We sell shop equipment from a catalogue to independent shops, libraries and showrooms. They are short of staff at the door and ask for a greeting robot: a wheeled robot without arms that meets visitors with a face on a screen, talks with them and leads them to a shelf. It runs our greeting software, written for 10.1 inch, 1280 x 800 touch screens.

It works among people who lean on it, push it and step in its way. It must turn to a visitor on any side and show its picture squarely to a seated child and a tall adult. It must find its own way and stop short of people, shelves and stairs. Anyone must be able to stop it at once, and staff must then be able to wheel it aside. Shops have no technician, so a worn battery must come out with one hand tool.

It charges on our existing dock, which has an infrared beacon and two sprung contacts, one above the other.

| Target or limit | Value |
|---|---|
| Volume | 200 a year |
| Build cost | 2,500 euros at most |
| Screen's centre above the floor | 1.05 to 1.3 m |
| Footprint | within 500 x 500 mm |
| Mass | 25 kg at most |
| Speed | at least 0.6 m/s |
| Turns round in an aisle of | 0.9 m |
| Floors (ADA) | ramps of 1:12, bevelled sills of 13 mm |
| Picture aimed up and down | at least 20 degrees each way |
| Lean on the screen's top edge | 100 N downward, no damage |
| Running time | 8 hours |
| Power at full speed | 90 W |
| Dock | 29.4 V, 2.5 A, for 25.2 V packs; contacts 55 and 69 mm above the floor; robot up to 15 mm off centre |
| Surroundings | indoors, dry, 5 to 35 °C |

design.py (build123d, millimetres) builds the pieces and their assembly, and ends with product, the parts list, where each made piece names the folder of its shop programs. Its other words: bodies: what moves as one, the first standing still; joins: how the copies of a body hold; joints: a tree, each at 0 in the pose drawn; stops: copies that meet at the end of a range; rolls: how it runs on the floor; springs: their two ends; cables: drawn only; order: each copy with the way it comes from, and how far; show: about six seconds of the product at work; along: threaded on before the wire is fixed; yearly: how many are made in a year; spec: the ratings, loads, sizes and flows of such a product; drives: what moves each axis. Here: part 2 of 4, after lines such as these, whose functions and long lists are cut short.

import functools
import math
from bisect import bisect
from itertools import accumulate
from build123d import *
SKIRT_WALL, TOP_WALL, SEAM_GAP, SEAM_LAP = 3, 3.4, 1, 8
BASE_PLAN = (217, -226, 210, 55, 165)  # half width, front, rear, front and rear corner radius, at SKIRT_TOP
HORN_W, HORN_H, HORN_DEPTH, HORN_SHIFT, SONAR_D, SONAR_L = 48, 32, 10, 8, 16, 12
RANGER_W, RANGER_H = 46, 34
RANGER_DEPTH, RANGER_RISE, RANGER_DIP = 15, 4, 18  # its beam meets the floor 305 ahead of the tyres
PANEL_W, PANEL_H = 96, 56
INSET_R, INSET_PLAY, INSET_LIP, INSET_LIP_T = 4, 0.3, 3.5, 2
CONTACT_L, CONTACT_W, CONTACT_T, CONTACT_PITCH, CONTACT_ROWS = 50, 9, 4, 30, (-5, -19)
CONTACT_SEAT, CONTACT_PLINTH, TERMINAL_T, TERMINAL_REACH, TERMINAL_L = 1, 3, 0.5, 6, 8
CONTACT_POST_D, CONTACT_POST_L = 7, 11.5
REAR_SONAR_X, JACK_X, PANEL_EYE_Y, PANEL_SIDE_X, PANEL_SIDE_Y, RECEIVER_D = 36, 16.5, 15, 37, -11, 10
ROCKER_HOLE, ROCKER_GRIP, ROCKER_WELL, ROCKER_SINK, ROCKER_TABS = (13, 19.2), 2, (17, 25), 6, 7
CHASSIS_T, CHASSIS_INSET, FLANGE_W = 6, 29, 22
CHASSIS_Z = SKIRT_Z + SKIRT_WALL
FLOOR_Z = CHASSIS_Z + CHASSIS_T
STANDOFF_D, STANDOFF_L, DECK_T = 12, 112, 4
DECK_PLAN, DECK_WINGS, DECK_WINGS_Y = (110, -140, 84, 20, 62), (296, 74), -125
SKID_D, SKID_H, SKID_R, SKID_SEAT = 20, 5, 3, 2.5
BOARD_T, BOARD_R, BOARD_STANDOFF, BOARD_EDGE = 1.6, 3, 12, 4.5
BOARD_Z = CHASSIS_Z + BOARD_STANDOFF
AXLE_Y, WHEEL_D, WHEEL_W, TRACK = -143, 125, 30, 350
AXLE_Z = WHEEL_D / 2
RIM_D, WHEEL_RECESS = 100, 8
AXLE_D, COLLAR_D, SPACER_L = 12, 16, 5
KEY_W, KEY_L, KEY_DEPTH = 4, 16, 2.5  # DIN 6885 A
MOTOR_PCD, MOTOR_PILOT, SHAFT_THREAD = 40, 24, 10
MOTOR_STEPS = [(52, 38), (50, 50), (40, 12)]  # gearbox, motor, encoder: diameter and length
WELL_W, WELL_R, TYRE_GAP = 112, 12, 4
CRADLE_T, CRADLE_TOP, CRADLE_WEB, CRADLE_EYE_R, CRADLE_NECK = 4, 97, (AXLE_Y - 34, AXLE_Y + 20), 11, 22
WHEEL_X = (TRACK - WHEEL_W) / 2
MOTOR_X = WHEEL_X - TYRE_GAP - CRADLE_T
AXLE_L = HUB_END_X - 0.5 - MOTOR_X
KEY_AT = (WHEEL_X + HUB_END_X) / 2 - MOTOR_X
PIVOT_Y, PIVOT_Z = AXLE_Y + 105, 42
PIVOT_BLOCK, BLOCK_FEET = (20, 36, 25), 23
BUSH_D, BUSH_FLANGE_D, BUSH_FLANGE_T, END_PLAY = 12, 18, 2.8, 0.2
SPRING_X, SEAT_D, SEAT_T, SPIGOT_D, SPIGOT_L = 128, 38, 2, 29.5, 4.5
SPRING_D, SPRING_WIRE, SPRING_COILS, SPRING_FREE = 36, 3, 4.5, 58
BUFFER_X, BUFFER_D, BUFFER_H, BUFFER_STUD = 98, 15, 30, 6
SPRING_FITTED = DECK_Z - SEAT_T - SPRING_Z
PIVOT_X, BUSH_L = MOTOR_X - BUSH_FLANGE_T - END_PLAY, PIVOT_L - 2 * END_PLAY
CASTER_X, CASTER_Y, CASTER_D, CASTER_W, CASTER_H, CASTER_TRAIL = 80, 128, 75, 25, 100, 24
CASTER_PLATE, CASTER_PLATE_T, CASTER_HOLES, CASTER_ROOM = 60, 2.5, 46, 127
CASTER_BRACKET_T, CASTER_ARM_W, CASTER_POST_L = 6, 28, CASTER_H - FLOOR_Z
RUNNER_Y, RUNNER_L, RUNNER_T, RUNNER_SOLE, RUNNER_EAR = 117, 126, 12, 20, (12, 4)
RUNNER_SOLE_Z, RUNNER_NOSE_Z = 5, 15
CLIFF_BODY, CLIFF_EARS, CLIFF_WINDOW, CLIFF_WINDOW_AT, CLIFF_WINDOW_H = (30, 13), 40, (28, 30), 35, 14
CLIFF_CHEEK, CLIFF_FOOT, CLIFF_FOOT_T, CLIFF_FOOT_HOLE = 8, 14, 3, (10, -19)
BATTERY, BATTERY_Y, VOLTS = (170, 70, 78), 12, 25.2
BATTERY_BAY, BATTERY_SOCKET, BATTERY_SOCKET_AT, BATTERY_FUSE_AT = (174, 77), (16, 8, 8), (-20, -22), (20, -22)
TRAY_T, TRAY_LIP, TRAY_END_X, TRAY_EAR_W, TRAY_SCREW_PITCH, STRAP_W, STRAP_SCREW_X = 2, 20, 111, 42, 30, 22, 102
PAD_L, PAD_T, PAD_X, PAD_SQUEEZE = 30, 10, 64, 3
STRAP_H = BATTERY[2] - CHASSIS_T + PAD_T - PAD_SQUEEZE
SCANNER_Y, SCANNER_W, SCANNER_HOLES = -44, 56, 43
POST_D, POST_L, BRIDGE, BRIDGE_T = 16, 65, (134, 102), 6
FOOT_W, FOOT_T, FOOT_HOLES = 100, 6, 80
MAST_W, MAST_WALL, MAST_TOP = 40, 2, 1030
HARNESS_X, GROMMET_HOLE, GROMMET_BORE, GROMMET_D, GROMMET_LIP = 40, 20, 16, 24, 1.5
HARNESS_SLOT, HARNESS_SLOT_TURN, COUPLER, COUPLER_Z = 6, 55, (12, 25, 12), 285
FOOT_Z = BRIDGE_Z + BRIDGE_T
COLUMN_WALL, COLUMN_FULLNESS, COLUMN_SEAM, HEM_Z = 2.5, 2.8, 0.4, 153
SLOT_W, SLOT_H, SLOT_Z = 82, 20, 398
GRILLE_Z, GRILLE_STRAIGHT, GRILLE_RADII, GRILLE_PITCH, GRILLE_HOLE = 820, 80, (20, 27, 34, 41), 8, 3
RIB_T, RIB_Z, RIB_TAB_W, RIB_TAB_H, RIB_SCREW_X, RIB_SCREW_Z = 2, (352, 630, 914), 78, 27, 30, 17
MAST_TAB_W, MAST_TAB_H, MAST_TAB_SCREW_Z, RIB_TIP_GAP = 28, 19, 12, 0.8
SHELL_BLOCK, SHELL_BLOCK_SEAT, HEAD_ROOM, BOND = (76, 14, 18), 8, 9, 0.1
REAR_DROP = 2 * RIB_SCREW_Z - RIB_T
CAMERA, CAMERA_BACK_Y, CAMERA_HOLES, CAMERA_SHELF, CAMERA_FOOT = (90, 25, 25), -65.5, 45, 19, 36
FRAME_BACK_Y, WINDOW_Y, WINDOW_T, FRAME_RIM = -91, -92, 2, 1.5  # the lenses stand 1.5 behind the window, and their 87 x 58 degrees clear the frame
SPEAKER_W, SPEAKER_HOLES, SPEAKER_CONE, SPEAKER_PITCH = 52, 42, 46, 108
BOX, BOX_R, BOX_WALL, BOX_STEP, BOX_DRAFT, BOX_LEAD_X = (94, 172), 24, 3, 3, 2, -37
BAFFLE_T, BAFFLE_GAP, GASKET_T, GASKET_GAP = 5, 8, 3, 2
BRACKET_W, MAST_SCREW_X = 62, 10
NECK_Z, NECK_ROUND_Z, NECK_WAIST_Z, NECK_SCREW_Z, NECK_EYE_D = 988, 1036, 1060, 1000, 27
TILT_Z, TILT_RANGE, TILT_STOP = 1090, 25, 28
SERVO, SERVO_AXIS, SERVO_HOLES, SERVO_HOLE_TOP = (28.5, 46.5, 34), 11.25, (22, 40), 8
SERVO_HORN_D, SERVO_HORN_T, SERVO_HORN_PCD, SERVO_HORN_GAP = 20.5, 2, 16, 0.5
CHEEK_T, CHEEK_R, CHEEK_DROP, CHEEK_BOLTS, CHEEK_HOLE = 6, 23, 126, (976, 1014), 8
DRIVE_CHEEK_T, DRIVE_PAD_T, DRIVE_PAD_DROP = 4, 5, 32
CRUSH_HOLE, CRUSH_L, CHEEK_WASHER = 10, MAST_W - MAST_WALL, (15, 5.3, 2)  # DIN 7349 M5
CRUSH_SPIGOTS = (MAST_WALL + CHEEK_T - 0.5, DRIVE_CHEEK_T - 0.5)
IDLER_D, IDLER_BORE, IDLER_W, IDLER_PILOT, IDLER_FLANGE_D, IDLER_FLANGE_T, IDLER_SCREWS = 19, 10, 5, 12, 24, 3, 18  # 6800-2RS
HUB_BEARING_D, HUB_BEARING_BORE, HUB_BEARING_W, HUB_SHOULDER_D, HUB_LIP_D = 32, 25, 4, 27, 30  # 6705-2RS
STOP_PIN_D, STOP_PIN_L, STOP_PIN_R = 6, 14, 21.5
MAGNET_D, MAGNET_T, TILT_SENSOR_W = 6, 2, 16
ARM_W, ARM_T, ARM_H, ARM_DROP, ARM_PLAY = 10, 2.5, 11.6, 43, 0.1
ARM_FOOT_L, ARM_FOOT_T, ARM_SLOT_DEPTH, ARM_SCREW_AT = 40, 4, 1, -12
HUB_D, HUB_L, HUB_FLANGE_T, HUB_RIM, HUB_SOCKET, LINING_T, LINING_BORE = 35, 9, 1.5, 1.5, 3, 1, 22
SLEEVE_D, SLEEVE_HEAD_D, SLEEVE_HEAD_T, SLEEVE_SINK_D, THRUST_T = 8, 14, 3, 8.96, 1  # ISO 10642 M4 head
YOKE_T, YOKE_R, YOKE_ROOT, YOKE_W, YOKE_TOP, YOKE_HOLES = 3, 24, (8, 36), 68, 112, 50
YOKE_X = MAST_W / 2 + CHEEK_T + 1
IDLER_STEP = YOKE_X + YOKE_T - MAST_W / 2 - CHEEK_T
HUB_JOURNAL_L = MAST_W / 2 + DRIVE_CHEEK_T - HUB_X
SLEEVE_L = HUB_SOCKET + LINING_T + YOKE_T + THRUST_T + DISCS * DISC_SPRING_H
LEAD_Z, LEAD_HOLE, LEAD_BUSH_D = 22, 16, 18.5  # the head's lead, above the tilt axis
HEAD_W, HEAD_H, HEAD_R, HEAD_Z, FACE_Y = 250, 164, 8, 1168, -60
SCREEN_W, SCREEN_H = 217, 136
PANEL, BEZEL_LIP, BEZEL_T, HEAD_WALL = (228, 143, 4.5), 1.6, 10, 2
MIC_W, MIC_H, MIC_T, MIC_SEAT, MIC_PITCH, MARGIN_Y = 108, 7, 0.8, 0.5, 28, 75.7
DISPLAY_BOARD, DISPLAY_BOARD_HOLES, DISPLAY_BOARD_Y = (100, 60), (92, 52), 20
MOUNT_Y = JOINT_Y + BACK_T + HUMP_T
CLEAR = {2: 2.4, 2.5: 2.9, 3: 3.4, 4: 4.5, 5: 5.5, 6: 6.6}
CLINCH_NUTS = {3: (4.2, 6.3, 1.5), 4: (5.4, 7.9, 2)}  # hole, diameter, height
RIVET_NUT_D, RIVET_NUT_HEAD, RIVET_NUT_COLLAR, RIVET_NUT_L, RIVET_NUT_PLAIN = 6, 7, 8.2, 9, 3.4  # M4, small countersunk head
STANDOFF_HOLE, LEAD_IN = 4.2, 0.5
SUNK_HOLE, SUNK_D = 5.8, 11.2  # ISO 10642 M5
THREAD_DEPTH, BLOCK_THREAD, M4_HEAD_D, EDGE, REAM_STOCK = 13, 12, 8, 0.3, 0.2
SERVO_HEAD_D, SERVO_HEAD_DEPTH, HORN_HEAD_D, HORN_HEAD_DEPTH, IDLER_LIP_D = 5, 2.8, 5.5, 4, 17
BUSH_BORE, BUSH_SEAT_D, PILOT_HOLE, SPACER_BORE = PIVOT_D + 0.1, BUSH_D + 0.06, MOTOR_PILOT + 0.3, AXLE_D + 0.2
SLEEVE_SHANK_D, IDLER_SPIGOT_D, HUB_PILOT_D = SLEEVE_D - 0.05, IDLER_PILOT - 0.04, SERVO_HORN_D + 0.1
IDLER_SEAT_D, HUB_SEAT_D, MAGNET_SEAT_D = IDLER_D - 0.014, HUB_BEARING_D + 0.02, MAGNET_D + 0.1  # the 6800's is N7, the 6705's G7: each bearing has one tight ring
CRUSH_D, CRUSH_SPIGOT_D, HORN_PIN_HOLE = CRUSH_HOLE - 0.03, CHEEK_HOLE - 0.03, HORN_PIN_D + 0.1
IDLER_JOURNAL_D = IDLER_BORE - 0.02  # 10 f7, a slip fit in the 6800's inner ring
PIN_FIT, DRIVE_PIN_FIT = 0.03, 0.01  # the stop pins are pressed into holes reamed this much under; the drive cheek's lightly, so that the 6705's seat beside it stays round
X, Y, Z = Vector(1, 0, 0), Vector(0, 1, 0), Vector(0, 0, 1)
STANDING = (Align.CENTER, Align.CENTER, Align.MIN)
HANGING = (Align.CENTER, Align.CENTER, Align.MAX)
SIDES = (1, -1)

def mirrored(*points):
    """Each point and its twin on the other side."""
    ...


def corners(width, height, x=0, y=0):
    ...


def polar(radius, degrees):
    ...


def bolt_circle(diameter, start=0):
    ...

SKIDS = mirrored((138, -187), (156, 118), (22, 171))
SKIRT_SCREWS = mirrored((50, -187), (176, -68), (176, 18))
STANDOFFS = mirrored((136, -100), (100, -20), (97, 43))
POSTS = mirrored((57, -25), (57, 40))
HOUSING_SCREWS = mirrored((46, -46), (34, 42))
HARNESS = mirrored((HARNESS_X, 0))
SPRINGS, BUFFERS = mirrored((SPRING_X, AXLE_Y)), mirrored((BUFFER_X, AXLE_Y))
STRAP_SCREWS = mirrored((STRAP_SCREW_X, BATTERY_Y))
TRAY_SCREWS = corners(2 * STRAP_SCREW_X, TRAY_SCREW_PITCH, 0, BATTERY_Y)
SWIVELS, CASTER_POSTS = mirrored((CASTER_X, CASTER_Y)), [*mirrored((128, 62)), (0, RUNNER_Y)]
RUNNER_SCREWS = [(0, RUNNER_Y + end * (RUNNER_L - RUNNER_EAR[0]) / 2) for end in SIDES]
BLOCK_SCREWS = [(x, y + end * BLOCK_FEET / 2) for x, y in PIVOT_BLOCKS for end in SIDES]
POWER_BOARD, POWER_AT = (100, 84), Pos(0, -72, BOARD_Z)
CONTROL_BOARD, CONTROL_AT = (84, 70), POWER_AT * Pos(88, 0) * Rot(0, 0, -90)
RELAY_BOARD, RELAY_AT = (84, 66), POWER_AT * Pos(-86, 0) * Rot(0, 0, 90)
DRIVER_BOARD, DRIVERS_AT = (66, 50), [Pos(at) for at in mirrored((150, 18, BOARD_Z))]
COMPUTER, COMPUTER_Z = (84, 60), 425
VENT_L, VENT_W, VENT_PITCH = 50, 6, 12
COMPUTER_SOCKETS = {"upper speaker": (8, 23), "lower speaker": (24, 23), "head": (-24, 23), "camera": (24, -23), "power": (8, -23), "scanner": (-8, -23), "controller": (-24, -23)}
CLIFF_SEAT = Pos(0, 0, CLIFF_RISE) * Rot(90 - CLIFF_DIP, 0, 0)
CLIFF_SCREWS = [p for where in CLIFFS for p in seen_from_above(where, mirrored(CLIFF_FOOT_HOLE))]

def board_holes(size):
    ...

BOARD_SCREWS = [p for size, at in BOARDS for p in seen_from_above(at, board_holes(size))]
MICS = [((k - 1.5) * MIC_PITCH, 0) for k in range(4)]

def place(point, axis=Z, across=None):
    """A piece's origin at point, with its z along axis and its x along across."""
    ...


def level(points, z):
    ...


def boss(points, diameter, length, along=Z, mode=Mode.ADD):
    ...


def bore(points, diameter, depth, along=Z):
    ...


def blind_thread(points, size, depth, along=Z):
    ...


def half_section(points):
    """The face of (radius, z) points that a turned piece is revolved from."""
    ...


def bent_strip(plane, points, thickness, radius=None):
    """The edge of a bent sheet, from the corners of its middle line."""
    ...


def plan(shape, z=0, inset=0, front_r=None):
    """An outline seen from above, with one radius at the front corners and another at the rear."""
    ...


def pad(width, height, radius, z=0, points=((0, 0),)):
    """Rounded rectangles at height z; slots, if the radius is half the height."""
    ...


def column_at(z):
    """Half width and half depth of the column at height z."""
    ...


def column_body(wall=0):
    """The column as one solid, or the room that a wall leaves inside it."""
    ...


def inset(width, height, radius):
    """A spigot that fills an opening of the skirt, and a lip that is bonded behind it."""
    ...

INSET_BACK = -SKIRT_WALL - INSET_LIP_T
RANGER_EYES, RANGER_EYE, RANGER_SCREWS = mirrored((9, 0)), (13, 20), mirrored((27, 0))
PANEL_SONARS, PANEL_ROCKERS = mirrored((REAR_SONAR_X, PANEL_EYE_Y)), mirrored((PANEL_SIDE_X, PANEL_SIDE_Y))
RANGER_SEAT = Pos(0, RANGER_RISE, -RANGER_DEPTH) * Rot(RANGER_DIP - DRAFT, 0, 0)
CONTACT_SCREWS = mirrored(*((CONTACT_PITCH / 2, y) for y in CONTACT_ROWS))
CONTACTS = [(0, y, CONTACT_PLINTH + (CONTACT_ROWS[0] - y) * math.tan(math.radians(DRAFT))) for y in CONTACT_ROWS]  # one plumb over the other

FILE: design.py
def make_ranger_holder():
    """Its floor leans, so that the ranger looks down at the floor ahead."""
    seat, reach = Plane(RANGER_SEAT), 2 * RANGER_DEPTH
    with BuildPart() as holder:
        extrude(pad(RANGER_W, RANGER_H, INSET_R), -reach)
        split(bisect_by=seat)
        with BuildSketch(seat), Locations(*RANGER_SCREWS):
            RectangleRounded(9, 7, 1)
        extrude(amount=reach)
        split(bisect_by=Plane.XY.offset(-SKIRT_WALL), keep=Keep.BOTTOM)
        inset(RANGER_W, RANGER_H, INSET_R)
        with BuildPart(mode=Mode.SUBTRACT):
            extrude(pad(RANGER_W - 4, RANGER_H - 4, INSET_R - 2), -reach)
            split(bisect_by=seat.offset(2))
        with BuildSketch(seat):
            with Locations(*RANGER_EYES):
                RectangleRounded(*(v + 0.6 for v in RANGER_EYE), 1)
            with Locations(*RANGER_SCREWS):
                Circle(1.7 / 2)
        extrude(amount=6, mode=Mode.SUBTRACT)
    return holder.part


def make_dock_panel():
    """The contacts stand on plinths, 4.5 behind all else, and each switch lies sunk in a well"""
    receiver, floor = [(0, PANEL_EYE_Y, 0)], -ROCKER_SINK - ROCKER_GRIP
    with BuildPart() as panel:
        inset(PANEL_W, PANEL_H, INSET_R)
        for points, diameter in ((level(PANEL_SONARS, 0), SONAR_D), (receiver, RECEIVER_D)):
            boss(points, diameter + 5, SONAR_L - 2, -Z)
            bore(points, diameter + 0.3, SONAR_L, -Z)
        for x, y, seat in CONTACTS:
            extrude(pad(CONTACT_L + 3.6, CONTACT_W + 3.6, CONTACT_W, points=[(x, y)]), seat + CONTACT_SEAT)
            extrude(pad(CONTACT_L + 2 * INSET_PLAY, CONTACT_W + 2 * INSET_PLAY, CONTACT_W, seat, [(x, y)]), CONTACT_SEAT, mode=Mode.SUBTRACT)
        bore(level(CONTACT_SCREWS, INSET_BACK), CLEAR[3], SONAR_L)
        bore([(0, y, INSET_BACK) for y in CONTACT_ROWS], CONTACT_POST_D + 2 * INSET_PLAY, SONAR_L)
        bore([(JACK_X, PANEL_EYE_Y, 0)], 8.4, -INSET_BACK, -Z)
        extrude(pad(*(v + 4 for v in ROCKER_WELL), 3, points=PANEL_ROCKERS), floor)
        extrude(pad(*ROCKER_WELL, 1, points=PANEL_ROCKERS), -ROCKER_SINK, mode=Mode.SUBTRACT)
        with Locations(*PANEL_ROCKERS):  # cut-out of a 21 x 15 snap-in rocker
            Box(*ROCKER_HOLE, -floor, align=HANGING, mode=Mode.SUBTRACT)
    return panel.part


def make_charge_contact():
    with BuildPart() as contact:
        extrude(pad(CONTACT_L, CONTACT_W, CONTACT_W), CONTACT_T)
        bore([(0, 0, 0), *mirrored((CONTACT_PITCH / 2, 0, 0))], 3, CONTACT_T)
    return contact.part


def make_contact_post():
    """It passes freely through the dock panel: its screw clamps terminal, post and strip metal to metal, under a spring washer"""
    with BuildPart() as post:
        tube(CONTACT_POST_D, CLEAR[3], CONTACT_POST_L)
    return post.part


def make_camera_frame():
    def oval(grow, y):
        with BuildSketch(Plane.XZ.offset(-y)) as face:
            with Locations((0, SLOT_Z)):
                SlotOverall(SLOT_W + 2 * grow, SLOT_H + 2 * grow)
        return face.sketch

    with BuildPart() as frame:
        extrude(oval(5, FRAME_BACK_Y), SLOT_H)
        add(Pos(0, BOND) * column_body(COLUMN_WALL), mode=Mode.INTERSECT)
        with BuildPart():
            extrude(oval(-INSET_PLAY, FRAME_BACK_Y), SLOT_H)
            add(column_body(), mode=Mode.INTERSECT)
        extrude(oval(-INSET_PLAY - FRAME_RIM, WINDOW_Y), SLOT_H, mode=Mode.SUBTRACT)
        extrude(oval(-INSET_PLAY - 2 * FRAME_RIM, FRAME_BACK_Y), SLOT_H, mode=Mode.SUBTRACT)
    return frame.part


def make_camera_window():
    with BuildPart() as window:
        extrude(pad(*(v - 2 * (FRAME_RIM + 2 * INSET_PLAY) for v in (SLOT_W, SLOT_H)), SLOT_H), WINDOW_T)
    return window.part


def make_microphone_grille():
    with BuildPart() as grille:
        extrude(pad(MIC_W, MIC_H, MIC_H), MIC_T)
        bore(level(MICS, 0), 1.5, MIC_T)
    return grille.part


# ---------------------------------------------------------------- frame of the base

CHASSIS_TAPS = {3: CLIFF_SCREWS, 4: SKIDS + SKIRT_SCREWS + STRAP_SCREWS + TRAY_SCREWS + RUNNER_SCREWS}


def make_chassis():
    with BuildPart() as chassis:
        extrude(plan(BASE_PLAN, 0, CHASSIS_INSET), CHASSIS_T)
        with BuildSketch():
            with Locations(*mirrored((WHEEL_X - TYRE_GAP + WELL_W / 2, AXLE_Y - WELL_W / 2))):
                RectangleRounded(WELL_W, 2 * WELL_W, 6)
            with Locations((0, BATTERY_Y)):
                RectangleRounded(*BATTERY_BAY, 3)
            with Locations(*SWIVELS):
                Circle(CASTER_ROOM / 2)
            with Locations(*(Pos(0, 0, -BOARD_Z) * at for at in (RELAY_AT, POWER_AT))), GridLocations(0, VENT_PITCH, 1, 4):
                SlotOverall(VENT_L, VENT_W)
        extrude(amount=CHASSIS_T, mode=Mode.SUBTRACT)
        for size, points in CHASSIS_TAPS.items():
            bore(level(points, 0), size, CHASSIS_T)
        bore(level(STANDOFFS, 0), CLEAR[5], CHASSIS_T)
        bore(level(CASTER_POSTS, 0), CLEAR[6], CHASSIS_T)
        bore(level(BLOCK_SCREWS, 0), 6, CHASSIS_T)  # their play takes up the bent cradle's width
        bore(level(BOARD_SCREWS, 0), STANDOFF_HOLE, CHASSIS_T)
    return chassis.part


SCANNER_SCREWS = corners(SCANNER_HOLES, SCANNER_HOLES, 0, SCANNER_Y)


def make_deck():
    with BuildPart() as deck:
        extrude(plan(DECK_PLAN), DECK_T)
        extrude(pad(*DECK_WINGS, 12, points=[(0, DECK_WINGS_Y)]), DECK_T)  # the springs press against these
        with Locations(*level(STANDOFFS, DECK_T)):
            CounterSinkHole(SUNK_HOLE / 2, SUNK_D / 2, counter_sink_angle=90)
        for points, diameter in ((POSTS, CLEAR[6]), (HARNESS, GROMMET_HOLE), (HOUSING_SCREWS + SPRINGS, 4), (SCANNER_SCREWS, CLEAR[2.5])):
            bore(level(points, 0), diameter, DECK_T)
    return deck.part


def tube(outer, inner, length, edge=EDGE):
    """A turned ring or rod with broken outer edges."""
    r = outer / 2
    revolve(half_section([(inner / 2, 0), (r - edge, 0), (r, edge), (r, length - edge), (r - edge, length), (inner / 2, length)]), Axis.Z)


def pillar(diameter, length, size):
    with BuildPart() as body:
        tube(diameter, 0, length, LEAD_IN)
        blind_thread([(0, 0, 0)], size, THREAD_DEPTH)
        blind_thread([(0, 0, length)], size, THREAD_DEPTH, -Z)
    return body.part


def make_standoff():
    return pillar(STANDOFF_D, STANDOFF_L, 5)


def make_bridge_post():
    return pillar(POST_D, POST_L, 6)


def make_skid():
    with BuildPart() as skid:
        Cylinder(SKID_D / 2, SKID_H, align=STANDING)
        fillet(skid.edges().sort_by(Axis.Z)[-1], SKID_R)
        with Locations((0, 0, SKID_H)):
            CounterBoreHole(CLEAR[4] / 2, M4_HEAD_D / 2, SKID_H - SKID_SEAT)
    return skid.part


def make_cliff_holder():
    """Two cheeks on a foot; the sensor's ears lie on their leaning backs."""
    (low, high), heel = ((CLIFF_SEAT * Pos(0, reach)).position for reach in (-6, 6)), CLIFF_FOOT_HOLE[1]
    with BuildPart() as holder:
        extrude(pad(CLIFF_EARS + CLIFF_CHEEK, CLIFF_FOOT, 2, points=[(0, heel)]), CLIFF_FOOT_T)
        with BuildSketch(*(Plane.YZ.offset(side * CLIFF_EARS / 2) for side in SIDES)):
            Polygon((heel, 0), (high.Y + 9, 0), (high.Y + 9, high.Z - 3), (high.Y, high.Z), (low.Y, low.Z), (heel, low.Z), align=None)
        extrude(amount=CLIFF_CHEEK / 2, both=True)
        bore(level(mirrored(CLIFF_FOOT_HOLE), 0), CLEAR[3], CLIFF_FOOT_T)
        with BuildSketch(Plane(CLIFF_SEAT)), GridLocations(CLIFF_EARS, 0, 2, 1):
            Circle(2.3 / 2)
        extrude(amount=-8.5, mode=Mode.SUBTRACT)
    return holder.part


def make_battery_tray():
    lip, floor = BATTERY[1] / 2 + 0.5 + TRAY_T / 2, TRAY_T / 2
    with BuildPart() as tray:
        extrude(bent_strip(Plane.YZ, [(-lip, TRAY_LIP), (-lip, floor), (lip, floor), (lip, TRAY_LIP)], TRAY_T), BATTERY[0] / 2 - 5, both=True)
        extrude(pad(2 * TRAY_END_X, TRAY_EAR_W, 3), TRAY_T)
        bore([(x, y - BATTERY_Y, 0) for x, y in TRAY_SCREWS], 5, TRAY_T)
    return tray.part


def hat(leg, foot, low, high):
    """The middle line of a hat section."""
    return [(-foot, low), (-leg, low), (-leg, high), (leg, high), (leg, low), (foot, low)]


def make_battery_strap():
    with BuildPart() as strap:
        extrude(bent_strip(Plane.XZ, hat(BATTERY[0] / 2 + 1 + TRAY_T / 2, TRAY_END_X, TRAY_T / 2, STRAP_H + TRAY_T / 2), TRAY_T), STRAP_W / 2, both=True)
        bore(mirrored((STRAP_SCREW_X, 0, 0)), 5, TRAY_T)
    return strap.part


def make_battery_pad():
    with BuildPart() as cushion:
        extrude(pad(PAD_L, STRAP_W - 2, 3), PAD_T)
    return cushion.part


def bare_board(size):
    with BuildPart() as board:
        extrude(pad(*size, BOARD_R), BOARD_T)
        bore(level(board_holes(size), 0), 3.2, BOARD_T)
    return board.part


def make_power_board():
    return bare_board(POWER_BOARD)


def make_controller_board():
    return bare_board(CONTROL_BOARD)


def make_relay_board():
    return bare_board(RELAY_BOARD)


def make_driver_board():
    return bare_board(DRIVER_BOARD)


# ---------------------------------------------------------------- casters' mounts

CASTER_SCREWS = corners(CASTER_HOLES, CASTER_HOLES)


def make_caster_bracket():
    """A bar over both casters, with an arm forward to each outer post."""
    with BuildPart() as bracket:
        with BuildSketch():
            with Locations((0, CASTER_Y)):
                RectangleRounded(2 * CASTER_X + CASTER_PLATE + 4, CASTER_PLATE + 4, 8)
            for post, swivel in zip(CASTER_POSTS, SWIVELS):
                SlotCenterPoint((Vector(post) + Vector(swivel)) / 2, post, CASTER_ARM_W)
        extrude(amount=CASTER_BRACKET_T)
        bore([(x + a, y + b, 0) for x, y in SWIVELS for a, b in CASTER_SCREWS], 5, CASTER_BRACKET_T)
        bore(level(CASTER_POSTS, 0), CLEAR[6], CASTER_BRACKET_T)
    return bracket.part


def make_caster_post():
    return pillar(POST_D, CASTER_POST_L, 6)


def make_sill_runner():
    """Either way it slides up a 13 mm sill ahead of the casters, and leaves them 5 to climb. z = 0 is the chassis's underside."""
    (ear, ear_t), end = RUNNER_EAR, RUNNER_L / 2
    half = [(RUNNER_SOLE / 2, RUNNER_SOLE_Z - CHASSIS_Z), (end - ear, RUNNER_NOSE_Z - CHASSIS_Z), (end - ear, -ear_t), (end, -ear_t), (end, 0)]
    with BuildPart() as runner:
        with BuildSketch(Plane.YZ) as outline:
            Polygon(*half, *((-y, z) for y, z in half[::-1]), align=None)
            fillet(outline.vertices(), 1)
            RectangleRounded(ear + 2, 2 * ear_t, 1, mode=Mode.SUBTRACT)  # over the middle post's screw
        extrude(amount=RUNNER_T / 2, both=True)
        bore([(x, y - RUNNER_Y, 0) for x, y in RUNNER_SCREWS], CLEAR[4], ear_t, -Z)
    return runner.part


# ---------------------------------------------------------------- cradle of the drives

MOTOR_SCREWS = bolt_circle(MOTOR_PCD, 45)
BLOCK_TAPS = [(0, end * BLOCK_FEET / 2, 0) for end in SIDES]
BLOCK_PIVOT = (-PIVOT_BLOCK[0] / 2, 0, PIVOT_Z - FLOOR_Z)


def make_cradle():
    """A bridge over both motors. Its cheeks carry them and reach back to the pivots; their soles rest on the chassis."""
    (front, rear), cheek, web, neck = CRADLE_WEB, MOTOR_X + CRADLE_T / 2, CRADLE_TOP - CRADLE_T / 2, CRADLE_TOP - CRADLE_NECK
    span = Vector(rear - PIVOT_Y, neck - PIVOT_Z)
    brow = polar(CRADLE_EYE_R, math.degrees(math.atan2(span.Y, span.X) - math.acos(CRADLE_EYE_R / span.length)))
    over, under = (PIVOT_Y + brow[0], PIVOT_Z + brow[1]), (PIVOT_Y, PIVOT_Z - CRADLE_EYE_R)
    with BuildPart() as cradle:
        extrude(bent_strip(Plane.XZ.offset(-rear), [(-cheek, neck), (-cheek, web), (cheek, web), (cheek, neck)], CRADLE_T), rear - front, dir=-Y)
        with BuildSketch(*(Plane.YZ.offset(side * cheek) for side in SIDES)):
            with BuildLine():
                Polyline(over, (rear, neck), (front, neck), (front, FLOOR_Z), (rear, FLOOR_Z), under)
                RadiusArc(under, over, -CRADLE_EYE_R)
            make_face()
        extrude(amount=CRADLE_T / 2, both=True)
        bore([(-WHEEL_X, PIVOT_Y, PIVOT_Z)], BUSH_D, TRACK, X)
        bore([(-WHEEL_X, AXLE_Y, AXLE_Z)], PILOT_HOLE, TRACK, X)
        bore([(-WHEEL_X, AXLE_Y + y, AXLE_Z + z) for y, z in MOTOR_SCREWS], CLEAR[4], TRACK, X)
        bore(level(SPRINGS + BUFFERS, CRADLE_TOP), 4, CRADLE_T, -Z)
    return cradle.part


def make_pivot_block():
    with BuildPart() as block:
        Box(*PIVOT_BLOCK, align=STANDING)
        bore([BLOCK_PIVOT], 6, PIVOT_BLOCK[0], X)
        blind_thread(BLOCK_TAPS, 5, BLOCK_THREAD)
    return block.part


def make_pivot_bush():
    """Pressed 0.06 tight into the cradle; it runs on the shoulder screw with 0.1 of play, and 0.2 at each end."""
    hole, seat, flange, c = BUSH_BORE / 2, BUSH_SEAT_D / 2, BUSH_FLANGE_D / 2, EDGE
    with BuildPart() as bush:
        revolve(half_section([(hole, 0), (flange, 0), (flange, BUSH_FLANGE_T), (seat, BUSH_FLANGE_T), (seat, BUSH_L - c), (seat - c, BUSH_L),
                              (hole + c, BUSH_L), (hole, BUSH_L - c)]), Axis.Z)
    return bush.part


def make_spring_seat():
    spigot, top = SPIGOT_D / 2, SEAT_T + SPIGOT_L
    with BuildPart() as seat:
        revolve(half_section([(CLEAR[4] / 2, 0), (SEAT_D / 2, 0), (SEAT_D / 2, SEAT_T), (spigot, SEAT_T), (spigot, top - SEAT_T), (spigot - SEAT_T, top),
                              (CLEAR[4] / 2, top)]), Axis.Z)
    return seat.part


def make_drive_spring():
    """Wide and soft, since its lower seat swings back and leans as the cradle rises."""
    with BuildPart() as spring:
        Cylinder(SPRING_D / 2, SPRING_FITTED, align=STANDING)
        Hole(SPRING_D / 2 - SPRING_WIRE)
    return spring.part


def make_inner_spacer():
    with BuildPart() as spacer:
        tube(COLLAR_D, SPACER_BORE, SPACER_L)
    return spacer.part


# ---------------------------------------------------------------- frame of the column

FOOT_SCREWS = corners(FOOT_HOLES, FOOT_HOLES)
MAST_R = 2.5


def mast_pilots(z, face=0):
    """A pair of rivet nuts at height z, and their way in: on the mast's sides, or both on its front (-1) or back (1)."""
    return [((side * MAST_SCREW_X, face * MAST_W / 2, z), -Y * face) if face else ((side * MAST_W / 2, 0, z), -X * side) for side in SIDES]


SHEET_PILOTS = [*(p for z in RIB_Z for p in mast_pilots(z + MAST_TAB_SCREW_Z)), *mast_pilots(SLOT_Z + CAMERA_FOOT, -1), *mast_pilots(COMPUTER_Z, 1)]
BOX_PILOTS = [p for end in SIDES for p in mast_pilots(GRILLE_Z + end * SPEAKER_PITCH / 2, -1)]
NECK_PILOTS = [*mast_pilots(NECK_SCREW_Z, -1), *mast_pilots(NECK_SCREW_Z, 1)]
MAST_PILOTS = SHEET_PILOTS + BOX_PILOTS + NECK_PILOTS


def make_bridge_plate():
    with BuildPart() as plate:
        extrude(pad(*BRIDGE, 10), BRIDGE_T)
        for points, diameter in ((POSTS, CLEAR[6]), (HARNESS, GROMMET_HOLE), (FOOT_SCREWS, 6)):
            bore(level(points, 0), diameter, BRIDGE_T)
    return plate.part


def make_mast_foot():
    with BuildPart() as foot:
        with BuildSketch():
            RectangleRounded(FOOT_W, FOOT_W, 8)
            RectangleRounded(MAST_W + 0.3, MAST_W + 0.3, MAST_R, mode=Mode.SUBTRACT)
            with Locations(*mirrored((HARNESS_X + GROMMET_D / 2, 0))):
                SlotCenterToCenter(GROMMET_D, GROMMET_D + 2, mode=Mode.SUBTRACT)
        extrude(amount=FOOT_T)
        bore(level(FOOT_SCREWS, 0), CLEAR[6], FOOT_T)
    return foot.part


def make_mast():
    with BuildPart() as mast:
        with BuildSketch(Plane.XY.offset(FOOT_Z)):
            RectangleRounded(MAST_W, MAST_W, MAST_R)
            RectangleRounded(MAST_W - 2 * MAST_WALL, MAST_W - 2 * MAST_WALL, MAST_R - MAST_WALL, mode=Mode.SUBTRACT)
        extrude(amount=MAST_TOP - FOOT_Z)
        with Locations(*(place(point, -along) for point, along in MAST_PILOTS)):
            CounterSinkHole(RIVET_NUT_D / 2, RIVET_NUT_HEAD / 2, MAST_WALL, 90)
        bore([(-MAST_W / 2, 0, z) for z in CHEEK_BOLTS], CHEEK_HOLE, MAST_WALL, X)
        bore([(MAST_W / 2, 0, z) for z in CHEEK_BOLTS], CRUSH_HOLE, MAST_WALL, -X)
    return mast.part


def make_crush_sleeve():
    """It passes the mast's near wall and bears on the far one, at z = 0, so that the bolt doesn't flatten the tube.
    It is also a hollow dowel: 0.03 clear in the reamed holes of mast and cheeks, the pair puts the tilt axis within 0.2."""
    hole, spigot, body, c = CLEAR[5] / 2, CRUSH_SPIGOT_D / 2, CRUSH_D / 2, EDGE
    start, end = -CRUSH_SPIGOTS[0], CRUSH_L + CRUSH_SPIGOTS[1]
    with BuildPart() as sleeve:
        revolve(half_section([(hole, start), (spigot - c, start), (spigot, start + c), (spigot, 0), (body, 0), (body, CRUSH_L), (spigot, CRUSH_L),
                              (spigot, end - c), (spigot - c, end), (hole, end)]), Axis.Z)
    return sleeve.part


def tab_y(z):
    """How far from the mast's axis a rib's tab meets its shell block."""
    return column_at(z)[1] - COLUMN_WALL - SHELL_BLOCK[1]


HARNESS_SLOTS = [Pos(side * HARNESS_X, 0) * Rot(0, 0, -side * HARNESS_SLOT_TURN) for side in SIDES]


def rib(z):
    """A former on the mast: the front tab is bent up and the rear one down, so that a driver reaches both; its ends back both halves at the seams."""
    half_w, half_d = column_at(z)
    front, rear, mid, root = tab_y(z + RIB_SCREW_Z), tab_y(z + RIB_SCREW_Z - REAR_DROP), RIB_T / 2, MAST_W / 2 + 3 * RIB_T
    tip, waist = round(half_w - COLUMN_WALL - RIB_TIP_GAP, 1), (round(0.76 * half_w), round(0.55 * half_d))
    half = [(RIB_TAB_W / 2, 2 * RIB_T - front), (waist[0], -waist[1]), (tip, -10), (tip, 10), waist, (RIB_TAB_W / 2, rear - 2 * RIB_T)]
    with BuildPart() as former:
        with BuildSketch() as outline:
            Polygon(*half, *((-x, y) for x, y in half[::-1]), align=None)
            fillet([v for v in outline.vertices() if abs(v.X) > RIB_TAB_W / 2 + 1], 10)
        extrude(amount=RIB_T)
        extrude(bent_strip(Plane.YZ, [(-front + mid, RIB_TAB_H), (-front + mid, mid), (rear - mid, mid), (rear - mid, RIB_T - RIB_TAB_H)], RIB_T), RIB_TAB_W / 2, both=True)
        with BuildSketch(mode=Mode.PRIVATE) as keyhole:  # the leads are laid in from behind, with their plugs on
            Circle(GROMMET_HOLE / 2)
            Rectangle(HARNESS_SLOT, half_w, align=(Align.CENTER, Align.MIN))
            fillet(keyhole.vertices().group_by(Axis.Y)[-2], RIB_T)
        with BuildSketch():
            RectangleRounded(MAST_W + 0.6, MAST_W + 0.6, 1)
            RectangleRounded(2 * root, MAST_TAB_W + 2 * RIB_T, 0.8)
            with Locations(*HARNESS_SLOTS):
                add(keyhole.sketch)
        extrude(amount=RIB_T, mode=Mode.SUBTRACT)
        for side in SIDES:
            leg = side * (MAST_W / 2 + mid)
            extrude(bent_strip(Plane.XZ, [(side * root, mid), (leg, mid), (leg, MAST_TAB_H)], RIB_T), MAST_TAB_W / 2, both=True)
        bore([(-root, 0, MAST_TAB_SCREW_Z)], CLEAR[4], 2 * root, X)
        bore(mirrored((RIB_SCREW_X, -front, RIB_SCREW_Z)), CLEAR[4], RIB_T, Y)
        bore(mirrored((RIB_SCREW_X, rear, RIB_SCREW_Z - REAR_DROP)), CLINCH_NUTS[4][0], RIB_T, -Y)
    return former.part


def make_lower_rib():
    return rib(RIB_Z[0])


def make_middle_rib():
    return rib(RIB_Z[1])


def make_upper_rib():
    return rib(RIB_Z[2])

def shell_block(z):
    """Bonded inside a column half: in front it holds two inserts, behind it seats two screw heads."""
    back = -tab_y(z)
    with BuildPart() as block:
        with Locations((0, back, z)):
            Box(SHELL_BLOCK[0], 2 * SHELL_BLOCK[1], SHELL_BLOCK[2], align=(Align.CENTER, Align.MAX, Align.CENTER))
        add(Pos(0, BOND) * column_body(COLUMN_WALL), mode=Mode.INTERSECT)
        with Locations((0, back, z)):
            Box(2 * (RIB_SCREW_X - 8), SHELL_BLOCK[1] - 3, SHELL_BLOCK[2] - 4, align=(Align.CENTER, Align.MAX, Align.CENTER), mode=Mode.SUBTRACT)
        bore(mirrored((RIB_SCREW_X, back, z)), 5, SHELL_BLOCK_SEAT, -Y)
        bore(mirrored((RIB_SCREW_X, back - SHELL_BLOCK_SEAT, z)), HEAD_ROOM, SHELL_BLOCK[1], -Y)
    return block.part


def make_lower_block():
    return shell_block(RIB_Z[0] + RIB_SCREW_Z)


def make_middle_block():
    return shell_block(RIB_Z[1] + RIB_SCREW_Z)


def make_upper_block():
    return shell_block(RIB_Z[2] + RIB_SCREW_Z)


def make_camera_bracket():
    """z = 0 is the camera's middle."""
    foot, face = -(MAST_W + RIB_T) / 2, CAMERA_BACK_Y + RIB_T / 2
    with BuildPart() as bracket:
        extrude(bent_strip(Plane.YZ, [(foot, CAMERA_FOOT + 9), (foot, CAMERA_SHELF), (face, CAMERA_SHELF), (face, -CAMERA[1] / 2)], RIB_T), BRACKET_W / 2, both=True)
        bore(mirrored((MAST_SCREW_X, -MAST_W / 2, CAMERA_FOOT)), CLEAR[4], RIB_T, -Y)
        bore(mirrored((CAMERA_HOLES / 2, CAMERA_BACK_Y, 0)), CLEAR[3], RIB_T, Y)
    return bracket.part


def make_computer_plate():
    with BuildPart() as plate:
        extrude(pad(*(v + 6 for v in COMPUTER), 6), RIB_T)
        bore(level(board_holes(COMPUTER), 0), STANDOFF_HOLE, RIB_T)
        bore(mirrored((MAST_SCREW_X, 0, 0)), CLEAR[4], RIB_T)
    return plate.part


BOX_PLACE = place((0, -MAST_W / 2, GRILLE_Z), -Y)
BAFFLE_SEAT = place((0, 0, column_at(GRILLE_Z)[1] - COLUMN_WALL - BAFFLE_GAP - MAST_W / 2), Vector(0, column_at(GRILLE_Z)[1] - column_at(GRILLE_Z + 1)[1], 1))
SPEAKERS = [(0, end * SPEAKER_PITCH / 2) for end in SIDES]
SPEAKER_SCREWS = [p for at in SPEAKERS for p in corners(SPEAKER_HOLES, SPEAKER_HOLES, *at)]


def box_body(wall=0):
    """The speaker box as one solid, or the room that a wall leaves inside it; it steps out under the baffle."""
    def tub_from_floor(inset):
        extrude(pad(*(v - 2 * inset for v in BOX), BOX_R - inset, wall), 1.5 * MAST_W, taper=-BOX_DRAFT)

    step = Plane(BAFFLE_SEAT).offset(wall - BOX_WALL - BAFFLE_T)
    with BuildPart() as body:
        tub_from_floor(wall)
        split(bisect_by=step)
        tub_from_floor(wall + BOX_STEP)
        fillet(body.faces().filter_by(step).edges(), BOX_WALL / 3)
        fillet(body.edges().group_by(Axis.Z)[0], 1.5 * BOX_WALL - wall)
    return body.part


def behind_grille(gap):
    """The room in the column that keeps that gap to its front, seen from the speaker box."""
    return BOX_PLACE.inverse() * Pos(0, gap) * column_body(COLUMN_WALL)


def make_speaker_box():
    """A closed room behind the cones. In front of them its rim runs round the whole grille, so that the sound leaves by every hole."""
    with BuildPart() as box:
        add(box_body())
        add(box_body(BOX_WALL), mode=Mode.SUBTRACT)
        add(behind_grille(GASKET_GAP), mode=Mode.INTERSECT)
        bore(mirrored(*((MAST_SCREW_X, y, 0) for _, y in SPEAKERS)), 5, BOX_WALL)  # their screws are reached through the speakers' openings
        bore([(BOX_LEAD_X, y, 0) for _, y in SPEAKERS], 4, BOX_WALL)  # sealed round the leads with silicone
    return box.part


def make_baffle():
    """z = 0 is the speakers' seat."""
    with BuildPart() as baffle:
        extrude(pad(*(v - 2 * BOX_WALL for v in BOX), BOX_R - BOX_WALL), -BAFFLE_T)
        bore(level(SPEAKERS, 0), SPEAKER_CONE, BAFFLE_T, -Z)
        bore(level(SPEAKER_SCREWS, 0), 2.3, BAFFLE_T, -Z)
    return baffle.part


def make_speaker_gasket():
    """As it lies on the box's rim, before the column squeezes it."""
    with BuildPart() as gasket:
        add(box_body())
        add(box_body(BOX_WALL), mode=Mode.SUBTRACT)
        add(behind_grille(GASKET_GAP - GASKET_T), mode=Mode.INTERSECT)
        add(behind_grille(GASKET_GAP), mode=Mode.SUBTRACT)
    return gasket.part


# ---------------------------------------------------------------- head tilt; the origin lies on its axis

SERVO_SCREWS = corners(*SERVO_HOLES, 0, SERVO_HOLE_TOP - SERVO_HOLES[1] / 2)
IDLER_HOLES = [(0, end * IDLER_SCREWS / 2) for end in SIDES]
ARM_SCREW = [(ARM_SCREW_AT, -ARM_DROP)]


def cheek_outline():
    with BuildSketch() as outline:
        Rectangle(2 * CHEEK_R, CHEEK_DROP, align=(Align.CENTER, Align.MAX))
        fillet(outline.vertices().group_by(Axis.Y)[0], 6)
        Circle(CHEEK_R)
    return outline.sketch


def cheek_holes(back, face, seat_d, seat_depth, lip_d, pin_fit):
    """The bearing's seat with its lip, and the holes for the bolts and the stop pin."""
    seat, lip, c = seat_d / 2, face - seat_depth, EDGE
    revolve(half_section([(0, back), (lip_d / 2, back), (lip_d / 2, lip), (seat, lip), (seat, face - c), (seat + c, face), (0, face)]), Axis.Z, mode=Mode.SUBTRACT)
    bore([(0, z - TILT_Z, 0) for z in CHEEK_BOLTS], CHEEK_HOLE, face)
    bore([(0, -STOP_PIN_R, back)], STOP_PIN_D - pin_fit, face - back)


def arm_slot():
    """The slot for the sensor arm's foot, open to the rear."""
    return pad(ARM_FOOT_L + 2 * ARM_W, ARM_W, ARM_W, CHEEK_T, [(-ARM_W, -ARM_DROP)])


def make_neck_cheek():
    with BuildPart() as cheek:
        extrude(cheek_outline(), CHEEK_T)
        cheek_holes(0, CHEEK_T, IDLER_SEAT_D, IDLER_W, IDLER_LIP_D, PIN_FIT)
        with Locations(*level(SERVO_SCREWS, CHEEK_T)):
            CounterBoreHole(CLEAR[2.5] / 2, SERVO_HEAD_D / 2, SERVO_HEAD_DEPTH)
        extrude(arm_slot(), -ARM_SLOT_DEPTH, mode=Mode.SUBTRACT)
        bore(level(ARM_SCREW, 0), 3, CHEEK_T)
    return cheek.part


def make_sensor_arm():
    """It holds the tilt sensor on the bearing's axis, 1.3 from the magnet. z = 0 is the neck cheek's face; the foot slides to the end of the slot there."""
    seat, under = TILT_SENSOR_W + 2 * ARM_PLAY, ARM_H - ARM_T
    with BuildPart() as arm:
        extrude(pad(ARM_FOOT_L, ARM_W - 2 * ARM_PLAY, ARM_W, -ARM_SLOT_DEPTH, [(0, -ARM_DROP)]), ARM_FOOT_T)
        extrude(pad(ARM_W, ARM_W - 2, 1, points=[(0, -ARM_DROP)]), ARM_H)
        with BuildSketch(Plane.XY.offset(under)):
            Rectangle(ARM_W, ARM_DROP, align=(Align.CENTER, Align.MAX))
            RectangleRounded(seat + 4, seat + 4, 2)
        extrude(amount=ARM_T)
        with BuildSketch(Plane.XY.offset(ARM_H)):  # the sensor's seat, with a way out for its lead
            Rectangle(seat, seat)
            Rectangle(seat, 3, align=(Align.MAX, Align.CENTER))
        extrude(amount=-BOARD_T, mode=Mode.SUBTRACT)
        extrude(pad(seat - 4, seat - 4, 1, under), ARM_T, mode=Mode.SUBTRACT)
        bore(level(ARM_SCREW, -ARM_SLOT_DEPTH), CLEAR[3], ARM_FOOT_T)
    return arm.part


def make_drive_cheek():
    """Its bearing carries the clutch hub, so that the servo only turns it. The hub centres the servo before that one's screws are tightened."""
    with BuildPart() as cheek:
        extrude(cheek_outline(), -DRIVE_PAD_T)
        split(bisect_by=Plane.XZ.offset(DRIVE_PAD_DROP), keep=Keep.BOTTOM)
        extrude(cheek_outline(), DRIVE_CHEEK_T)
        cheek_holes(-DRIVE_PAD_T, DRIVE_CHEEK_T, HUB_SEAT_D, HUB_BEARING_W, HUB_LIP_D, DRIVE_PIN_FIT)
    return cheek.part


def make_clutch_hub():
    """z = 0 faces the servo's horn, whose rim pilots it; the journal is 25 k5. It slides 0.5 each way on the horn's four shoulder screws,
    which takes up the mast's width; the head's weight keeps their play closed."""
    r, pilot, socket, c = HUB_D / 2, HUB_PILOT_D / 2, SLEEVE_D / 2, EDGE
    journal, shoulder, flange = HUB_BEARING_BORE / 2, HUB_SHOULDER_D / 2, HUB_L - HUB_FLANGE_T
    with BuildPart() as hub:
        revolve(half_section([(2, 0), (pilot, 0), (pilot, c - HUB_RIM), (pilot + c, -HUB_RIM), (journal - c, -HUB_RIM), (journal, c - HUB_RIM), (journal, HUB_JOURNAL_L),
                              (shoulder, HUB_JOURNAL_L), (shoulder, flange), (r, flange), (r, HUB_L - c), (r - c, HUB_L),
                              (socket + c, HUB_L), (socket, HUB_L - c), (socket, HUB_L - HUB_SOCKET), (2, HUB_L - HUB_SOCKET)]), Axis.Z)
        bore(level(bolt_circle(SERVO_HORN_PCD), 0), HORN_PIN_HOLE, HUB_L)
        bore(level(bolt_circle(SERVO_HORN_PCD), HUB_L), HORN_HEAD_D, HORN_HEAD_DEPTH, -Z)
    return hub.part


def make_clutch_lining():
    with BuildPart() as lining:
        Cylinder(HUB_D / 2 - 0.5, LINING_T, align=STANDING)
        Hole(LINING_BORE / 2)
    return lining.part


def make_clutch_sleeve():
    """It bottoms in the hub and presses the discs by 1.2 +-0.35, to 290 to 460 N: the clutch slips at 1.9 to 3 N m, over the drive's peak and under its stall."""
    shank, head, c = SLEEVE_SHANK_D / 2, SLEEVE_HEAD_D / 2, EDGE
    top = SLEEVE_L + SLEEVE_HEAD_T
    with BuildPart() as sleeve:
        revolve(half_section([(CLEAR[4] / 2, 0), (shank - c, 0), (shank, c), (shank, SLEEVE_L), (head, SLEEVE_L), (head, top - c), (head - c, top), (CLEAR[4] / 2, top)]), Axis.Z)
        with Locations((0, 0, top)):
            CounterSinkHole(CLEAR[4] / 2, SLEEVE_SINK_D / 2, counter_sink_angle=90)
    return sleeve.part


def make_idler_pin():
    """z = 0 lies on the yoke's arm; the pilot is 0.04 clear in the arm. The journal slides into its bearing, so that no force of fitting passes through the balls."""
    flange, pilot, journal, c = IDLER_FLANGE_D / 2, IDLER_SPIGOT_D / 2, IDLER_JOURNAL_D / 2, EDGE
    step = IDLER_STEP
    with BuildPart() as pin:
        revolve(half_section([(0, -IDLER_FLANGE_T), (flange - c, -IDLER_FLANGE_T), (flange, c - IDLER_FLANGE_T), (flange, 0), (pilot, 0), (pilot, step - c), (pilot - c, step),
                              (journal, step), (journal, step + IDLER_W - LEAD_IN), (journal - LEAD_IN, step + IDLER_W), (0, step + IDLER_W)]), Axis.Z)
        bore(level(IDLER_HOLES, 0), CLEAR[3], IDLER_FLANGE_T, -Z)
        bore([(0, 0, -IDLER_FLANGE_T)], MAGNET_SEAT_D, MAGNET_T)
    return pin.part


def make_yoke():
    """A hand's 100 N on the head's top edge bends its waist to half of yield."""
    arm, web, root = YOKE_X + YOKE_T / 2, MOUNT_Y + YOKE_T / 2, MOUNT_Y + 10
    low, high = YOKE_ROOT

    def tangent(z, way):
        return polar(YOKE_R, math.degrees(math.atan2(z, root) + way * math.acos(YOKE_R / math.hypot(root, z))))

    with BuildPart() as yoke:
        extrude(bent_strip(Plane.XY, [(arm, 2 * YOKE_R), (arm, web), (-arm, web), (-arm, 2 * YOKE_R)], YOKE_T), high, both=True)
        with BuildSketch(Plane.YZ):
            Polygon((MOUNT_Y, low), (root, low), tangent(low, 1), tangent(high, -1), (root, high), (MOUNT_Y, high), align=None)
            Circle(YOKE_R)
        extrude(amount=YOKE_W, both=True, mode=Mode.INTERSECT)
        with BuildSketch(Plane.XZ.offset(-MOUNT_Y)):
            with Locations((0, YOKE_TOP)):
                RectangleRounded(YOKE_W, YOKE_TOP - high - 8, 6, align=(Align.CENTER, Align.MAX))
                Rectangle(2 * (YOKE_X - YOKE_T), YOKE_TOP - high, align=(Align.CENTER, Align.MAX))
        extrude(amount=-YOKE_T)
        bore([(x, MOUNT_Y, z) for x, z in corners(YOKE_HOLES, YOKE_HOLES, 0, HEAD_Z - TILT_Z)], CLEAR[4], YOKE_T, Y)
        bore([(0, MOUNT_Y, LEAD_Z)], LEAD_BUSH_D + 1, YOKE_T, Y)
        bore([(YOKE_X, 0, 0)], SLEEVE_D, YOKE_T, X)
        bore([(-YOKE_X, 0, 0)], IDLER_PILOT, YOKE_T, -X)
        bore([(-YOKE_X, y, z) for y, z in IDLER_HOLES], 3, YOKE_T, -X)
        with BuildSketch(Plane.YZ):  # the notches' flanks meet the stop pins
            flank = [Vector(reach, STOP_PIN_D / 2).rotate(Axis.Z, TILT_STOP) for reach in (STOP_PIN_R - 2.5, YOKE_R + 6)]
            Polygon(*((-p.Y, -p.X) for p in flank), *((p.Y, -p.X) for p in flank[::-1]), align=None)
        extrude(amount=YOKE_W, both=True, mode=Mode.SUBTRACT)
    return yoke.part




def make_gearmotor():
    with BuildPart() as motor:
        for (diameter, _), end in zip(MOTOR_STEPS, accumulate(length for _, length in MOTOR_STEPS)):
            Cylinder(diameter / 2, end, align=HANGING)
        Cylinder(MOTOR_PILOT / 2, 2, align=STANDING)
        bore([(0, 0, 2)], COLLAR_D + 0.06, 20.1, -Z)
        bore(level(MOTOR_SCREWS, 0), 4, 8, -Z)
    return motor.part


def make_gearmotor_shaft():
    with BuildPart() as shaft:
        Cylinder(AXLE_D / 2, AXLE_L, align=STANDING)
        chamfer(shaft.edges().sort_by(Axis.Z)[-1], LEAD_IN)
        boss([(0, 0, WHEEL_X - SPACER_L - MOTOR_X)], COLLAR_D, 21, -Z)
        bore([(0, 0, AXLE_L)], 4, SHAFT_THREAD, -Z)
        with BuildSketch(Plane.YZ.offset(AXLE_D / 2 - KEY_DEPTH)):
            with Locations((0, KEY_AT)):
                SlotOverall(KEY_L, KEY_W, rotation=90)
        extrude(amount=KEY_W, mode=Mode.SUBTRACT)
    return shaft.part


def make_buffer():
    with BuildPart() as buffer:
        Cylinder(BUFFER_D / 2, BUFFER_H, align=STANDING)
        Cylinder(2, BUFFER_STUD, align=HANGING)
    return buffer.part


def make_wheel():
    hub, rim, hole = WHEEL_W - WHEEL_RECESS, RIM_D / 2, (AXLE_D + 0.03) / 2
    with BuildPart() as wheel:
        revolve(half_section([(hole + LEAD_IN, 0), (14, 0), (16, 9), (rim - 6, 9), (rim - 5, 0), (rim, 0), (rim, WHEEL_W), (rim - 5, WHEEL_W),
                              (rim - 6, 19), (15, 19), (14, hub), (hole, hub), (hole, LEAD_IN)]), Axis.Z)
        Box(AXLE_D / 2 + 1.8, KEY_W + 0.02, hub, align=(Align.MIN, Align.CENTER, Align.MIN), mode=Mode.SUBTRACT)
    return wheel.part


def make_tyre():
    with BuildPart() as tyre:
        Cylinder(WHEEL_D / 2, WHEEL_W, align=STANDING)
        fillet(tyre.edges().filter_by(GeomType.CIRCLE), 5)
        Hole(RIM_D / 2)
    return tyre.part


def make_key():
    with BuildPart() as key:
        extrude(pad(KEY_L, KEY_W, KEY_W), KEY_W)
    return key.part


def make_caster_plate():
    """The caster's origin lies on the floor under its swivel."""
    with BuildPart() as plate:
        extrude(pad(CASTER_PLATE, CASTER_PLATE, 6, CASTER_H), -CASTER_PLATE_T)
        revolve(half_section([(r, CASTER_H - down) for r, down in ((0, 16), (8, 16), (8, 14), (5, 14), (5, 7), (22, 7), (22, 2), (0, 2))]), Axis.Z)
        bore(level(CASTER_SCREWS, CASTER_H), CLEAR[5], CASTER_PLATE_T, -Z)
    return plate.part


def make_caster_fork():
    axle, leg, crown_z = (CASTER_TRAIL, CASTER_D / 2), CASTER_W / 2 + 1, CASTER_H - 13
    with BuildPart() as fork:
        revolve(half_section([(r, CASTER_H - down) for r, down in ((5.05, 13.95), (24, 13.95), (24, 7.05), (5.05, 7.05))]), Axis.Z)
        with BuildSketch(Plane.YZ.offset(leg), Plane.YZ.offset(-leg - 2.5)):
            Polygon((-15, crown_z), (axle[0] - 6, axle[1] - 3), (axle[0] + 6.5, axle[1]), (17, crown_z), align=None)
            with Locations(axle):
                Circle(7)
        extrude(amount=2.5)
        boss([(-leg - 4, *axle)], 8, 2 * leg + 8, X)
    return fork.part


def make_caster_wheel():
    with BuildPart() as wheel:
        Cylinder(CASTER_D / 2, CASTER_W)
        fillet(wheel.edges().filter_by(GeomType.CIRCLE), 4)
        Cylinder(8, CASTER_W + 1.8)
        Hole(4.05)
    return wheel.part


def make_battery():
    with BuildPart() as battery:
        Box(*BATTERY, align=STANDING)
        fillet(battery.edges(), 3)
        with Locations(*level([BATTERY_SOCKET_AT, BATTERY_FUSE_AT], BATTERY[2])):
            Box(*BATTERY_SOCKET, align=STANDING)
    return battery.part


def make_computer():
    with BuildPart() as computer:
        extrude(pad(*COMPUTER, 3), BOARD_T)
        bore(level(board_holes(COMPUTER), 0), 3.2, BOARD_T)
        with Locations((0, 0, BOARD_T)):
            Box(44, 30, 4, align=STANDING)
            with GridLocations(5.3, 0, 9, 1):
                Box(1.6, 30, 22, align=STANDING)
            with Locations(*COMPUTER_SOCKETS.values()):
                Box(11, 6, 7, align=STANDING)
    return computer.part


def make_scanner():
    with BuildPart() as scanner:
        extrude(pad(SCANNER_W, SCANNER_W, 6), 22)
        Cylinder(26, 41, align=STANDING)
        fillet(scanner.edges().sort_by(Axis.Z)[-1], 3)
        bore(level(corners(SCANNER_HOLES, SCANNER_HOLES), 0), 2.5, 5)
    return scanner.part


def make_eye(diameter):
    """A sonar or the docking receiver; its face lies at z = 0."""
    with BuildPart() as eye:
        Cylinder(diameter / 2, SONAR_L, align=HANGING)
        boss([(0, 0, -SONAR_L)], diameter + 4, 2)
        bore([(0, 0, 0)], diameter - 3, 0.6, -Z)
    return eye.part


def make_ranger():
    with BuildPart() as ranger:
        extrude(pad(62, 30, 2), -BOARD_T)
        extrude(pad(*RANGER_EYE, 1, points=RANGER_EYES), 9)
        bore(level(RANGER_SCREWS, 0), 2.6, BOARD_T, -Z)
    return ranger.part


def make_cliff_sensor():
    with BuildPart() as sensor:
        extrude(pad(*CLIFF_BODY, 1, -3), 13)
        extrude(pad(CLIFF_EARS + 8, 8, 4), 2)
        bore(mirrored((CLIFF_EARS / 2, 0, 0)), 3.2, 2)
        bore(mirrored((9, 0, -3)), 7, 1)
    return sensor.part


def make_depth_camera():
    with BuildPart() as camera:
        extrude(pad(CAMERA[0], CAMERA[1], CAMERA[1]), CAMERA[2])
        bore(mirrored((CAMERA_HOLES / 2, 0, 0)), 3, 5)
        bore([(x, 0, CAMERA[2]) for x in (-30, -12, 20, 32)], 8, 0.5, -Z)
    return camera.part


def make_speaker():
    cone = SPEAKER_CONE / 2 - 0.5
    with BuildPart() as speaker:
        extrude(pad(SPEAKER_W, SPEAKER_W, 5), 2)
        revolve(half_section([(0, -26), (18, -26), (18, -12), (14, -12), (cone, -3), (cone, 3.5), (0, 3.5)]), Axis.Z)
        revolve(half_section([(0, -4), (7, -5), (cone - 3, 3.5), (0, 3.5)]), Axis.Z, mode=Mode.SUBTRACT)
        bore(level(corners(SPEAKER_HOLES, SPEAKER_HOLES), 0), CLEAR[3], 2)
    return speaker.part


def make_stop_button():
    with BuildPart() as button:
        revolve(half_section([(0, -36), (9.5, -36), (9.5, -12), (11, -12), (11, 0), (14, 0), (14, 6), (9, 6), (9, 11), (18, 11), (18, 17), (12, 20), (0, 21)]), Axis.Z)
    return button.part


def make_rocker(poles=1):
    with BuildPart() as rocker:
        Box(19, 12.7, 11, align=HANGING)
        Box(21, 15, 2, align=STANDING)
        with GridLocations(ROCKER_TABS, ROCKER_TABS, 2, poles):
            Box(0.8, 4.8, 17.1, align=HANGING)
        with BuildSketch(Plane.XZ):
            Polygon((-8.3, 2), (8.3, 2), (8.3, 3.1), (-8.3, 5.1), align=None)
            Polygon((-9.5, -9), (9.5, -9), (10, -ROCKER_GRIP), (-10, -ROCKER_GRIP), align=None)
        extrude(amount=5, both=True)
    return rocker.part


def make_jack():
    with BuildPart() as jack:
        revolve(half_section([(0, -13), (3.25, -13), (3.25, -8), (4, -8), (4, 0), (5, 0), (5, 2), (2.8, 2), (2.8, -7.5), (1, -7.5), (1, 1), (0, 1)]), Axis.Z)
    return jack.part


def make_servo():
    with BuildPart() as servo:
        extrude(pad(*SERVO[:2], 3, points=[(0, SERVO_AXIS - SERVO[1] / 2)]), SERVO[2])
        bore([(0, 0, SERVO[2])], 8.06, 8.1, -Z)
        bore(level(SERVO_SCREWS, 0), 2.5, 4)
    return servo.part


def make_servo_horn():
    with BuildPart() as horn:
        tube(SERVO_HORN_D, 0, SERVO_HORN_T)
        Cylinder(4, 8 + SERVO_HORN_GAP, align=HANGING)
        bore(level(bolt_circle(SERVO_HORN_PCD), 0), 2, SERVO_HORN_T)
    return horn.part


def make_display():
    """z = 0 lies on the bezel's lip."""
    with BuildPart() as display:
        Box(*PANEL, align=HANGING)
        extrude(pad(SCREEN_W, SCREEN_H, 1), BEZEL_LIP - 0.2)
    return display.part


def make_face_camera():
    with BuildPart() as camera:
        Box(60, MIC_H, 3, align=HANGING)
        Cylinder(2.3, BEZEL_LIP - 0.3, align=STANDING)
    return camera.part


def make_microphone_array():
    with BuildPart() as array:
        Box(MIC_W - 8, MIC_H, 1, align=HANGING)
        with Locations(*MICS, (0, 0)):
            Box(6, 4, 3, align=HANGING)
    return array.part


def make_display_board():
    with BuildPart() as board:
        extrude(pad(*DISPLAY_BOARD, 3), -BOARD_T)
        bore(level(corners(*DISPLAY_BOARD_HOLES), 0), 2.6, BOARD_T, -Z)
        Box(18, 18, BOARD_T + 2, align=HANGING)
        with Locations(*((x, end * (DISPLAY_BOARD[1] / 2 - 4)) for x, end in ((0, -1), (26, -1), (0, 1), (-26, 1)))):
            Box(14, 8, BOARD_T + 4, align=HANGING)
    return board.part


def make_tilt_sensor():
    with BuildPart() as sensor:
        extrude(pad(TILT_SENSOR_W, TILT_SENSOR_W, 1), BOARD_T)
        Box(5, 4, BOARD_T + 1.7, align=STANDING)
    return sensor.part


def make_plug(size):
    with BuildPart() as body:
        extrude(pad(*size[:2], 2), size[2])
    return body.part


def make_grommet(grip, slit=0):
    hole, waist, lip = GROMMET_BORE / 2, GROMMET_HOLE / 2, GROMMET_D / 2
    with BuildPart() as grommet:
        revolve(half_section([(hole, -GROMMET_LIP), (lip, -GROMMET_LIP), (lip, 0), (waist, 0), (waist, grip), (lip, grip), (lip, grip + GROMMET_LIP), (hole, grip + GROMMET_LIP)]), Axis.Z)
        if slit:
            Box(slit, GROMMET_D, GROMMET_D, align=(Align.CENTER, Align.MIN, Align.CENTER), mode=Mode.SUBTRACT)
    return grommet.part
